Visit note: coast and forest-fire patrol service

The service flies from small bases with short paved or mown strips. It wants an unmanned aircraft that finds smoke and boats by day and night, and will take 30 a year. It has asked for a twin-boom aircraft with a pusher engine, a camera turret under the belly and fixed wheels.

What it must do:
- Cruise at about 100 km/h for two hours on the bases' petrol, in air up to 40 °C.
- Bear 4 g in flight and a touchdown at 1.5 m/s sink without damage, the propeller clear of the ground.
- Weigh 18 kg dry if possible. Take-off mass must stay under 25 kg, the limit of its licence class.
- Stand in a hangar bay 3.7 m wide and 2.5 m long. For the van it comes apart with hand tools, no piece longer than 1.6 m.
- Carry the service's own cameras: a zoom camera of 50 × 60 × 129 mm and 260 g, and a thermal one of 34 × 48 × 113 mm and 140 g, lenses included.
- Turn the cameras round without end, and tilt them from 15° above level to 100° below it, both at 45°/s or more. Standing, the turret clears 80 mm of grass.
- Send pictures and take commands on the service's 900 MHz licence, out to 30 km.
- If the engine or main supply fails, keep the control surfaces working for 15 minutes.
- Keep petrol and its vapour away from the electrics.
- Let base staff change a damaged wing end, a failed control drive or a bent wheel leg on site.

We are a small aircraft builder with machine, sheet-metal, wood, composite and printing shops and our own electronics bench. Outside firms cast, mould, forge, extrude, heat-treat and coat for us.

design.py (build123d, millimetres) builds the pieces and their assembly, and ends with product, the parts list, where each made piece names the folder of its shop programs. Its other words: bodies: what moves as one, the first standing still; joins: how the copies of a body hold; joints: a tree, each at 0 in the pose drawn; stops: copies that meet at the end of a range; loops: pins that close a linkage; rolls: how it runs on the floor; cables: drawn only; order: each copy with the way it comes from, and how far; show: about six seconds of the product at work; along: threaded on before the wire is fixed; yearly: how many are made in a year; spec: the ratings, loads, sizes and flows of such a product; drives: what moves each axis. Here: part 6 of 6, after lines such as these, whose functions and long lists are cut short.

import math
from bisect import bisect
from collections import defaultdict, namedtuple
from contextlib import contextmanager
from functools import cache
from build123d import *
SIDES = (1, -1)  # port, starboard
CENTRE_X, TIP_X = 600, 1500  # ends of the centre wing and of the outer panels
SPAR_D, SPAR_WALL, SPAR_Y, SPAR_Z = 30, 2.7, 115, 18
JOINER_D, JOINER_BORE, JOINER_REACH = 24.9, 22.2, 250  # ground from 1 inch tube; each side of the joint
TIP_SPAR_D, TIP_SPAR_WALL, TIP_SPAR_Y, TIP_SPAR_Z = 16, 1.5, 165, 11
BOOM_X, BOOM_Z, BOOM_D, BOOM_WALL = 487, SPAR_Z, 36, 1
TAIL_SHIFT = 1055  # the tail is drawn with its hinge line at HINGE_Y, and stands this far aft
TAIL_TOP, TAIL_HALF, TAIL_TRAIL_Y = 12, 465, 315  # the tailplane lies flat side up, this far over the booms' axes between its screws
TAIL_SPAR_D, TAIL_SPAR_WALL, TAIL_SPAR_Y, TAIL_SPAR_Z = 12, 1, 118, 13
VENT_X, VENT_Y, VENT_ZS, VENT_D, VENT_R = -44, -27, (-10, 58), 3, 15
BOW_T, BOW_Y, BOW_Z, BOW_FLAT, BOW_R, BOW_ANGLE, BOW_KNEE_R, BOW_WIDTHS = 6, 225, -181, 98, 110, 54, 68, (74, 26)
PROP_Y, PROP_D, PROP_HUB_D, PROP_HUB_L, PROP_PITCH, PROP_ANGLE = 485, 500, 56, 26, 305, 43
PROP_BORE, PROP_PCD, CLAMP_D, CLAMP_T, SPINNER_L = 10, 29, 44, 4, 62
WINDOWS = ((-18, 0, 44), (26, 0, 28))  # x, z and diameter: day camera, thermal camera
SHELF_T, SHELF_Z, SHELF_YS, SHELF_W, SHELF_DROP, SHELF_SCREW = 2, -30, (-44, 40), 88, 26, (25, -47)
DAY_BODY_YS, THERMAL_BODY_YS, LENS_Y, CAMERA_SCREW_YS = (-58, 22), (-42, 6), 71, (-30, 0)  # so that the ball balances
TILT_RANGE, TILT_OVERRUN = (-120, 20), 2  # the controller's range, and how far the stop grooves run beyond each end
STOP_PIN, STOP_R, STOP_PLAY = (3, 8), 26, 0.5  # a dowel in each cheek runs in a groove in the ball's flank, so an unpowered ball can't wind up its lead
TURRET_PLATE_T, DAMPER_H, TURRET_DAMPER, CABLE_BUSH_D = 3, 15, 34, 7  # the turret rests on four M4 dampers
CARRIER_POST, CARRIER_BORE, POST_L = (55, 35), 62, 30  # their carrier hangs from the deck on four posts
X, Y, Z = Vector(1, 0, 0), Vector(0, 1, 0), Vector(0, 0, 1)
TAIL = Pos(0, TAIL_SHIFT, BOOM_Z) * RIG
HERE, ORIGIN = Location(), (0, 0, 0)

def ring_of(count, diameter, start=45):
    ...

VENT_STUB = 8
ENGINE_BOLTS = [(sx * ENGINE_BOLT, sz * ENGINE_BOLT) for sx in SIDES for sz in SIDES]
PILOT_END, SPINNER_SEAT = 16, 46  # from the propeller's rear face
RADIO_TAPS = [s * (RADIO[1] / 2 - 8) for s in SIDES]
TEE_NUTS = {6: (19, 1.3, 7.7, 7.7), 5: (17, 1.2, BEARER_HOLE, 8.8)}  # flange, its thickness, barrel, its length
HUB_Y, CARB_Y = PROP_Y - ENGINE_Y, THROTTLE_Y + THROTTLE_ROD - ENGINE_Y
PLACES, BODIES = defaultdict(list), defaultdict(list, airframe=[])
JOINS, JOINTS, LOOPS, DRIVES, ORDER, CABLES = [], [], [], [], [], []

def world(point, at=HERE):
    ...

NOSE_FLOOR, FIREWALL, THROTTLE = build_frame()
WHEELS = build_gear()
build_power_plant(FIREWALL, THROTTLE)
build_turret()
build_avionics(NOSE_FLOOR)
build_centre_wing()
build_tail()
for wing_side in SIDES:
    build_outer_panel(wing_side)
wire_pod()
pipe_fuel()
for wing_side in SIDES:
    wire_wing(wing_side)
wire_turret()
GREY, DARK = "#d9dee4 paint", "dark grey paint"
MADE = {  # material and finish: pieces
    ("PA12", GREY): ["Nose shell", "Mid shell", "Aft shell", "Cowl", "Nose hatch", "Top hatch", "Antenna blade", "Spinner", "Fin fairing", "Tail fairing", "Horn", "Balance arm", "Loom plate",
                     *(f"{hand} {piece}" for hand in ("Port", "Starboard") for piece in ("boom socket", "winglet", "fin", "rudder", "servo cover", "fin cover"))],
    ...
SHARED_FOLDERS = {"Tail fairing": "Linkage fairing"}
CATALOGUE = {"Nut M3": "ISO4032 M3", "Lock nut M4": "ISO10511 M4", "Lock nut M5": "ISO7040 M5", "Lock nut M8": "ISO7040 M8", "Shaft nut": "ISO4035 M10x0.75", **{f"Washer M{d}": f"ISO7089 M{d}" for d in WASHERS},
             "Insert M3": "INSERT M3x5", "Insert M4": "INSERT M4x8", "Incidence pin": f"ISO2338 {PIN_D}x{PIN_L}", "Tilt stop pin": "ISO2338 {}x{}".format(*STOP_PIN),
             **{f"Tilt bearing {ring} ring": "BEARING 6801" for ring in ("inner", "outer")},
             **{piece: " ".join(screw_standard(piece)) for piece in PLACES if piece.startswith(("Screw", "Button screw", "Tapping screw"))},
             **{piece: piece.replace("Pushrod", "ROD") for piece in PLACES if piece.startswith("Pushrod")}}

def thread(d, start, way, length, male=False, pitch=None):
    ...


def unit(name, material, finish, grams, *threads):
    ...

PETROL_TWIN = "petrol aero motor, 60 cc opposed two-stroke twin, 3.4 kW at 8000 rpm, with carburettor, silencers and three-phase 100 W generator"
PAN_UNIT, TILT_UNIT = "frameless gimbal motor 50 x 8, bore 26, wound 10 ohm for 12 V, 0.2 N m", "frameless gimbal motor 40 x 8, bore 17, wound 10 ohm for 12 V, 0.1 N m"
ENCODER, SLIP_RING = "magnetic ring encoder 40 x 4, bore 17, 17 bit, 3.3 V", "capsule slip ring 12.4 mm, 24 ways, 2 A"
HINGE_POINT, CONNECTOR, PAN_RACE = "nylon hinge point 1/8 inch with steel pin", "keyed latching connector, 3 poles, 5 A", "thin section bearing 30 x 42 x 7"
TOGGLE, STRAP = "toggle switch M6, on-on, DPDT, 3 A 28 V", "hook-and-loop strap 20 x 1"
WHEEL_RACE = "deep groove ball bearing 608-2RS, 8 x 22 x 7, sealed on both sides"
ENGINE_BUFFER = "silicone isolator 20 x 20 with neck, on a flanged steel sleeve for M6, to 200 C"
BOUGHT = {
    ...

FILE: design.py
    "Tee nut M6": unit("tee nut M6 x 9, four prongs, steel", "steel", "zinc steel", 3.8, thread(6, (0, 0, TEE_NUTS[6][1]), -Z, 9)),
    "Tee nut M5": unit("tee nut M5 x 10, four prongs, steel", "steel", "zinc steel", 2.8, thread(5, (0, 0, TEE_NUTS[5][1]), -Z, 10)),
    "Damper": unit("silicone gel vibration mount 15 x 15 M4, two tapped holes, 2 N/mm, for 0.05 to 0.15 kg", "silicone", "black rubber", 4, thread(4, ORIGIN, Z, 4), thread(4, (0, 0, DAMPER_H), -Z, 4)),
    "Turret damper": unit("rubber buffer mount 15 x 15 M4, two studs 10 mm", "rubber", "black rubber", 8, thread(4, ORIGIN, -Z, 10, True), thread(4, (0, 0, DAMPER_H), Z, 10, True)),
    "Carrier post": unit("hexagon standoff M4 x 30, female-female, 7 across flats, brass", "brass", "brass", 9.18, thread(4, ORIGIN, Z, 10), thread(4, (0, 0, POST_L), -Z, 10)),
    "Engine buffer": unit(ENGINE_BUFFER, "silicone", "black rubber", 7),
    "Buffer sleeve": unit(ENGINE_BUFFER, "steel", "zinc steel", 8.5),
    "Buffer ring": unit("silicone rebound ring 18 x 8 x 8.8, to 200 C", "silicone", "black rubber", 2.2),
    "Buffer washer": unit("large or penny washer ISO7093 M6, 18 x 1.6, zinc steel", "steel", "zinc steel", 2.79),
    "Axle washer": unit("large or penny washer ISO7093 M5, 15 x 1.2, zinc steel", "steel", "zinc steel", 1.45),
    "Stem bush": unit("flanged plain bush 12 x 14 x 10, flange 20, plastic", "acetal (POM)", "dark grey plastic", 0.8),
    "Tyre": unit("solid rubber tyre 100 x 25, 80 Shore A, for a 72 mm rim", "rubber", "black rubber", 99),
    "Wheel bearing inner ring": unit(WHEEL_RACE, "bearing steel", "steel", 4),
    "Wheel bearing outer ring": unit(WHEEL_RACE, "bearing steel", "steel", 9),
    "Crankcase": unit(PETROL_TWIN, "aluminium", "dark grey paint", 1150, *(thread(5, (x, 0, z), Y, 8) for x, z in ENGINE_BOLTS)),
    "Crankshaft": unit(PETROL_TWIN, "steel", "steel", 330, *(thread(5, (x, HUB_Y, z), -Y, 13) for x, z in ring_of(4, PROP_PCD)), thread(5, (0, HUB_Y + PROP_HUB_L + PILOT_END, 0), -Y, 14)),
    "Generator stator": unit(PETROL_TWIN, "copper", "copper", 95),
    "Generator rotor": unit(PETROL_TWIN, "steel", "blackened steel", 105),
    "Carburettor": unit(PETROL_TWIN, "aluminium", "aluminium", 70),
    "Throttle lever": unit(PETROL_TWIN, "steel", "zinc steel", 6),
    "Silencer": unit(PETROL_TWIN, "aluminium", "aluminium", 70),
    "Plug cap": unit(PETROL_TWIN, "stainless steel", "stainless steel", 22),
    "Ignition unit": unit("capacitor discharge ignition for a twin, 7.4 V 0.8 A, 6 to 8.4 V, potted, with Hall sensor", "aluminium", "aluminium", 130),
    "Rectifier": unit("three-phase rectifier with switching regulator, 18 to 60 V in, 16.8 V 6 A out, potted", "aluminium", "blackened steel", 36),
    "Propeller": unit("three-blade pusher propeller 20 x 12 inch, drilled for four M5", "beech", "white paint", 190),
    "Tank": unit("petrol tank 3 litres with clunk pickup and three nipples", "HDPE", "white plastic", 180),
    "Fuel filter": unit("in-line petrol filter for 3 mm hose", "aluminium", "aluminium", 4),
    "Fuel filler": unit("self-closing fuelling valve for 3 mm hose", "aluminium", "blackened steel", 8),
    "Pitot tube": unit("pitot-static tube 6 x 160, two hose nipples", "aluminium", "aluminium", 10),
    "Airspeed sensor": unit("differential pressure sensor 1 psi, I2C, 5 V", "ABS", "black plastic", 5),
    "Satellite receiver": unit("GNSS receiver with patch antenna and compass, 5 V", "ABS", "black plastic", 28),
    "Data link radio": unit("data link radio 900 MHz 2 W, supply 9 to 30 V, 50 ohm SMA", "aluminium", "aluminium", 70, *(thread(3, (0, y, 0), Z, 6) for y in RADIO_TAPS)),
    "Video encoder": unit("two-channel video encoder, 12 V 4 W", "aluminium", "blackened steel", 65, *(thread(3, (0, y, 0), Z, 6) for y in RADIO_TAPS)),
    "Main pack": unit("lithium polymer battery 4S 14.8 V 8000 mAh with protection and thermistor", "lithium polymer", "blue plastic", 760),
    "Servo pack": unit("lithium polymer battery 2S 7.4 V 7200 mAh with protection and thermistor", "lithium polymer", "blue plastic", 360),
    "Tank strap": unit(STRAP, "fabric", "black fabric", 8),
    "Main pack strap": unit(STRAP, "fabric", "black fabric", 4),
    "Servo pack strap": unit(STRAP, "fabric", "black fabric", 3),
    "Toggle switch": unit(TOGGLE, "brass", "chrome", 5.3, thread(6, (0, 0, 9), -Z, 9, True, 0.75)),
    "Switch nut": unit("panel nut M6 x 0.75", "brass", "chrome", 0.5, thread(6, ORIGIN, Z, 2, pitch=0.75)),
    "Board spacer": unit("nylon spacer 3.2 x 6 x 5", "PA6", "white plastic", 0.1),
    "Pan bearing inner ring": unit(PAN_RACE, "bearing steel", "steel", 10),
    "Pan bearing outer ring": unit(PAN_RACE, "bearing steel", "steel", 15),
    "Pan circlip": {**unit("shaft circlip DIN 471 30 x 1.5", "spring steel", "blackened steel", 3), "flexible": True},
    "Pan stator": unit(PAN_UNIT, "electrical steel", "copper", 85),
    "Pan rotor": unit(PAN_UNIT, "steel", "steel", 32.5),
    "Tilt stator": unit(TILT_UNIT, "electrical steel", "copper", 54),
    "Tilt rotor": unit(TILT_UNIT, "steel", "steel", 22),
    "Encoder reader": unit(ENCODER, "FR4", "green plastic", 4),
    "Encoder ring": unit(ENCODER, "steel", "blackened steel", 5),
    "Slip ring": unit(SLIP_RING, "PC", "black plastic", 9),
    "Slip ring rotor": unit(SLIP_RING, "PC", "black plastic", 2),
    "Day camera": unit("zoom block camera 20x, full HD, 12 V 4 W, with gyro", "aluminium", "black plastic", 260, *(thread(3, (WINDOWS[0][0], y, SHELF_Z), Z, 6) for y in CAMERA_SCREW_YS)),
    "Thermal camera": unit("thermal camera 640 x 512 with 25 mm lens, 12 V 2 W", "aluminium", "black plastic", 140, *(thread(3, (WINDOWS[1][0], y, SHELF_Z), Z, 6) for y in CAMERA_SCREW_YS)),
    "Day window": unit("coated optical window 44 x 2", "glass", "clear", 7.6),
    "Thermal window": unit("germanium window 28 x 2", "glass", "black glass", 6.5),
}
PIECES = {piece: {"folder": SHARED_FOLDERS.get(piece, piece).lower().replace(" ", "_"), "material": material, "finish": finish} for (material, finish), pieces in MADE.items() for piece in pieces}
for skin_name in MADE["ASA", GREY]:
    PIECES[skin_name]["flexible"] = True  # 0.8 sheet, open along its rear edges
SURFACES = ["port aileron", "starboard aileron", "elevator", "port rudder", "starboard rudder"]

product = {
    "name": "Twin-boom surveillance UAV",
    "yearly": 30,
    "pieces": {**PIECES, **{piece: {"bought": name} for piece, name in CATALOGUE.items()}, **BOUGHT},
    "bodies": dict(BODIES),
    # Each machine screw without a lock nut has a nylon locking patch, and each shaft nut thread lock; they are listed plain
    "joins": JOINS,
    "joints": JOINTS,
    "stops": [{"joint": "tilt", "at": round(end + way * (TILT_OVERRUN + math.degrees(STOP_PLAY / STOP_R)), 1), "between": ["Ball shell-1", "Tilt stop pin-1"]} for way, end in zip((-1, 1), TILT_RANGE)],
    "loops": LOOPS,
    "drives": DRIVES,
    "rolls": {"along": [0, -1, 0], "wheels": WHEELS},
    # Rails
    #   14.8 V bus, 5 A steady, 11 A with every rail at its load: two main packs and the generator's rectifier, each through its own 15 A fuse and ideal diode, into the power board. Its transistors are
    #     on unless the master switch is closed, so an open contact or a broken core leaves every rail live. The generator carries the load; the packs are a reserve, charged on the ground, and each is measured ahead of its diode
    #   generator, 100 W: its three phases, whose voltage follows the engine's speed, go to the rectifier on the firewall, which holds 16.8 V
    #   12 V, 5 A, own fuse: power board to the turret board (pan and tilt bridges 1.2 A peak each, cameras 0.5 A) and the video encoder (0.33 A)
    #   radio, 0.5 A: straight from the bus through a fuse of its own, so no payload fault reaches the command link
    #   5 V, 2 A, own fuse: power board to the autopilot, and from it to the satellite receiver and the airspeed sensor.
    #     If that fails, a switching regulator on the autopilot board takes over from the servo rail: 5 V, 3 A in air of 70 C
    #   ignition, 7.8 V, 2 A: a converter on the power board, or the servo rail if that fails, each through its own fuse and diode; then the cut-off transistor, ignition switch (both poles
    #     side by side), ignition unit. The cut-off works on this rail alone. The autopilot drives RUN high to hold it on and low to stop the engine within 0.2 s;
    #     while the pin floats in a reset, a capacitor holds it for 6 s or more
    #   servos, 8.4 V, 10 A steady, 20 A peak: bus, 15 A fuse, servo regulator, servo switch (off only while the master switch's second pole is closed), autopilot board. The servo pack is the
    #     switch's second input and takes over if the regulator or the bus fails. The autopilot measures pack and rail, and gives each servo a 4 A fuse of its own
    #   3.3 V: the turret board feeds both encoders, so their signals suit its controller
    # Loads. Each lead is one sheath with all its cores: two for a supply, three for a servo, a brushless motor or the generator, four for a sensor
    #   port wing loom, three cores a servo, by its plug under the wing to its junction box: flap, aileron (by the wing plug), rudder and elevator (by the plug in the boom's stub);
    #     starboard loom: flap, aileron, rudder
    #   steering and throttle servos: a socket each on the autopilot board
    #   pan motor and encoder: turret board; tilt motor, tilt encoder and cameras: turret board, slip ring, yoke cheeks, hollow tilt shaft
    #   video: cameras, slip ring, encoder, radio, coaxial lead, antenna. Spark plugs and Hall sensor: ignition unit
    #   stop: the ignition switch on the pod's side, or the cut-off by radio; the master switch cuts every rail
    # On the power board, radio, master switch, ignition, its reserve and its switch each have a plug of another series or pin count; the two 12 V outlets share one pin-out
    "cables": CABLES,
    "order": ORDER,
    "spec": {
        "grams": 18000,
        "loads": [  # 4 g in flight, 135 N on the tailplane and 5 g on landing (1.5 m/s), at 23.3 kg with fuel and leads. Each stretch of a spread air load stands as one point load
            *({"on": f"Tip spar-{k + 1}", "newtons": 175, "way": [0, 0, 1], "at": world((s * 1190, TIP_SPAR_Y, TIP_SPAR_Z))} for k, s in enumerate(SIDES)),
            *({"on": f"Joiner-{k + 1}", "newtons": 410, "way": [0, 0, 1], "at": world((s * (CENTRE_X + JOINER_REACH), SPAR_Y, SPAR_Z))} for k, s in enumerate(SIDES)),  # the whole half wing's moment
            *({"on": "Tail spar-1", "newtons": 68, "way": [0, 0, -1], "at": world((s * TAIL_HALF / 2, TAIL_SPAR_Y, TAIL_SPAR_Z), TAIL)} for s in SIDES),
            *({"on": f"Boom-{k + 1}", "newtons": 68, "way": [0, 0, -1], "at": world((s * BOOM_X, TAIL_SHIFT + TAIL_SPAR_Y, BOOM_Z))} for k, s in enumerate(SIDES)),  # the same load, as each boom takes it
            {"on": "Main bow-1", "newtons": 1150, "way": [0, 0, -1], "at": world((0, BOW_Y, BOW_Z))},
        ],
        "flows": [{"of": "air", "bar": 0.05, "bore": 1.5, "in": world((VENT_X + 2 * VENT_R, VENT_Y, VENT_ZS[1] - VENT_STUB + 2)), "out": world((VENT_X, VENT_Y, VENT_ZS[0] + 2))}],
        # Estimates, in flight; the crankcase piece includes the cylinders, and stands at the heat of their heads
        "hot": {"Crankcase-1": 160, "Crankshaft-1": 70, "Generator stator-1": 80, "Generator rotor-1": 70, "Carburettor-1": 50, "Throttle lever-1": 50,
                "Silencer-1": 220, "Silencer-2": 220, "Plug cap-1": 100, "Plug cap-2": 100},
    },
    "show": [
        {"move": {**dict(zip(SURFACES, (20, -20, 25, 25, 25))), "steering": 25, "propeller": 360}, "seconds": 1},
        {"move": {**dict(zip(SURFACES, (-20, 20, -25, -25, -25))), "steering": -25, "propeller": 1080}, "seconds": 1},
        {"move": {**dict.fromkeys(SURFACES, 0), "steering": 0, "port flap": -30, "starboard flap": -30, "pan": 180, "tilt": -20, "propeller": 1800}, "seconds": 1.5},
        {"move": {"throttle": 35, "roll": 600, "pan": 130, "tilt": -80, "propeller": 4680}, "seconds": 2.5},
    ],
}
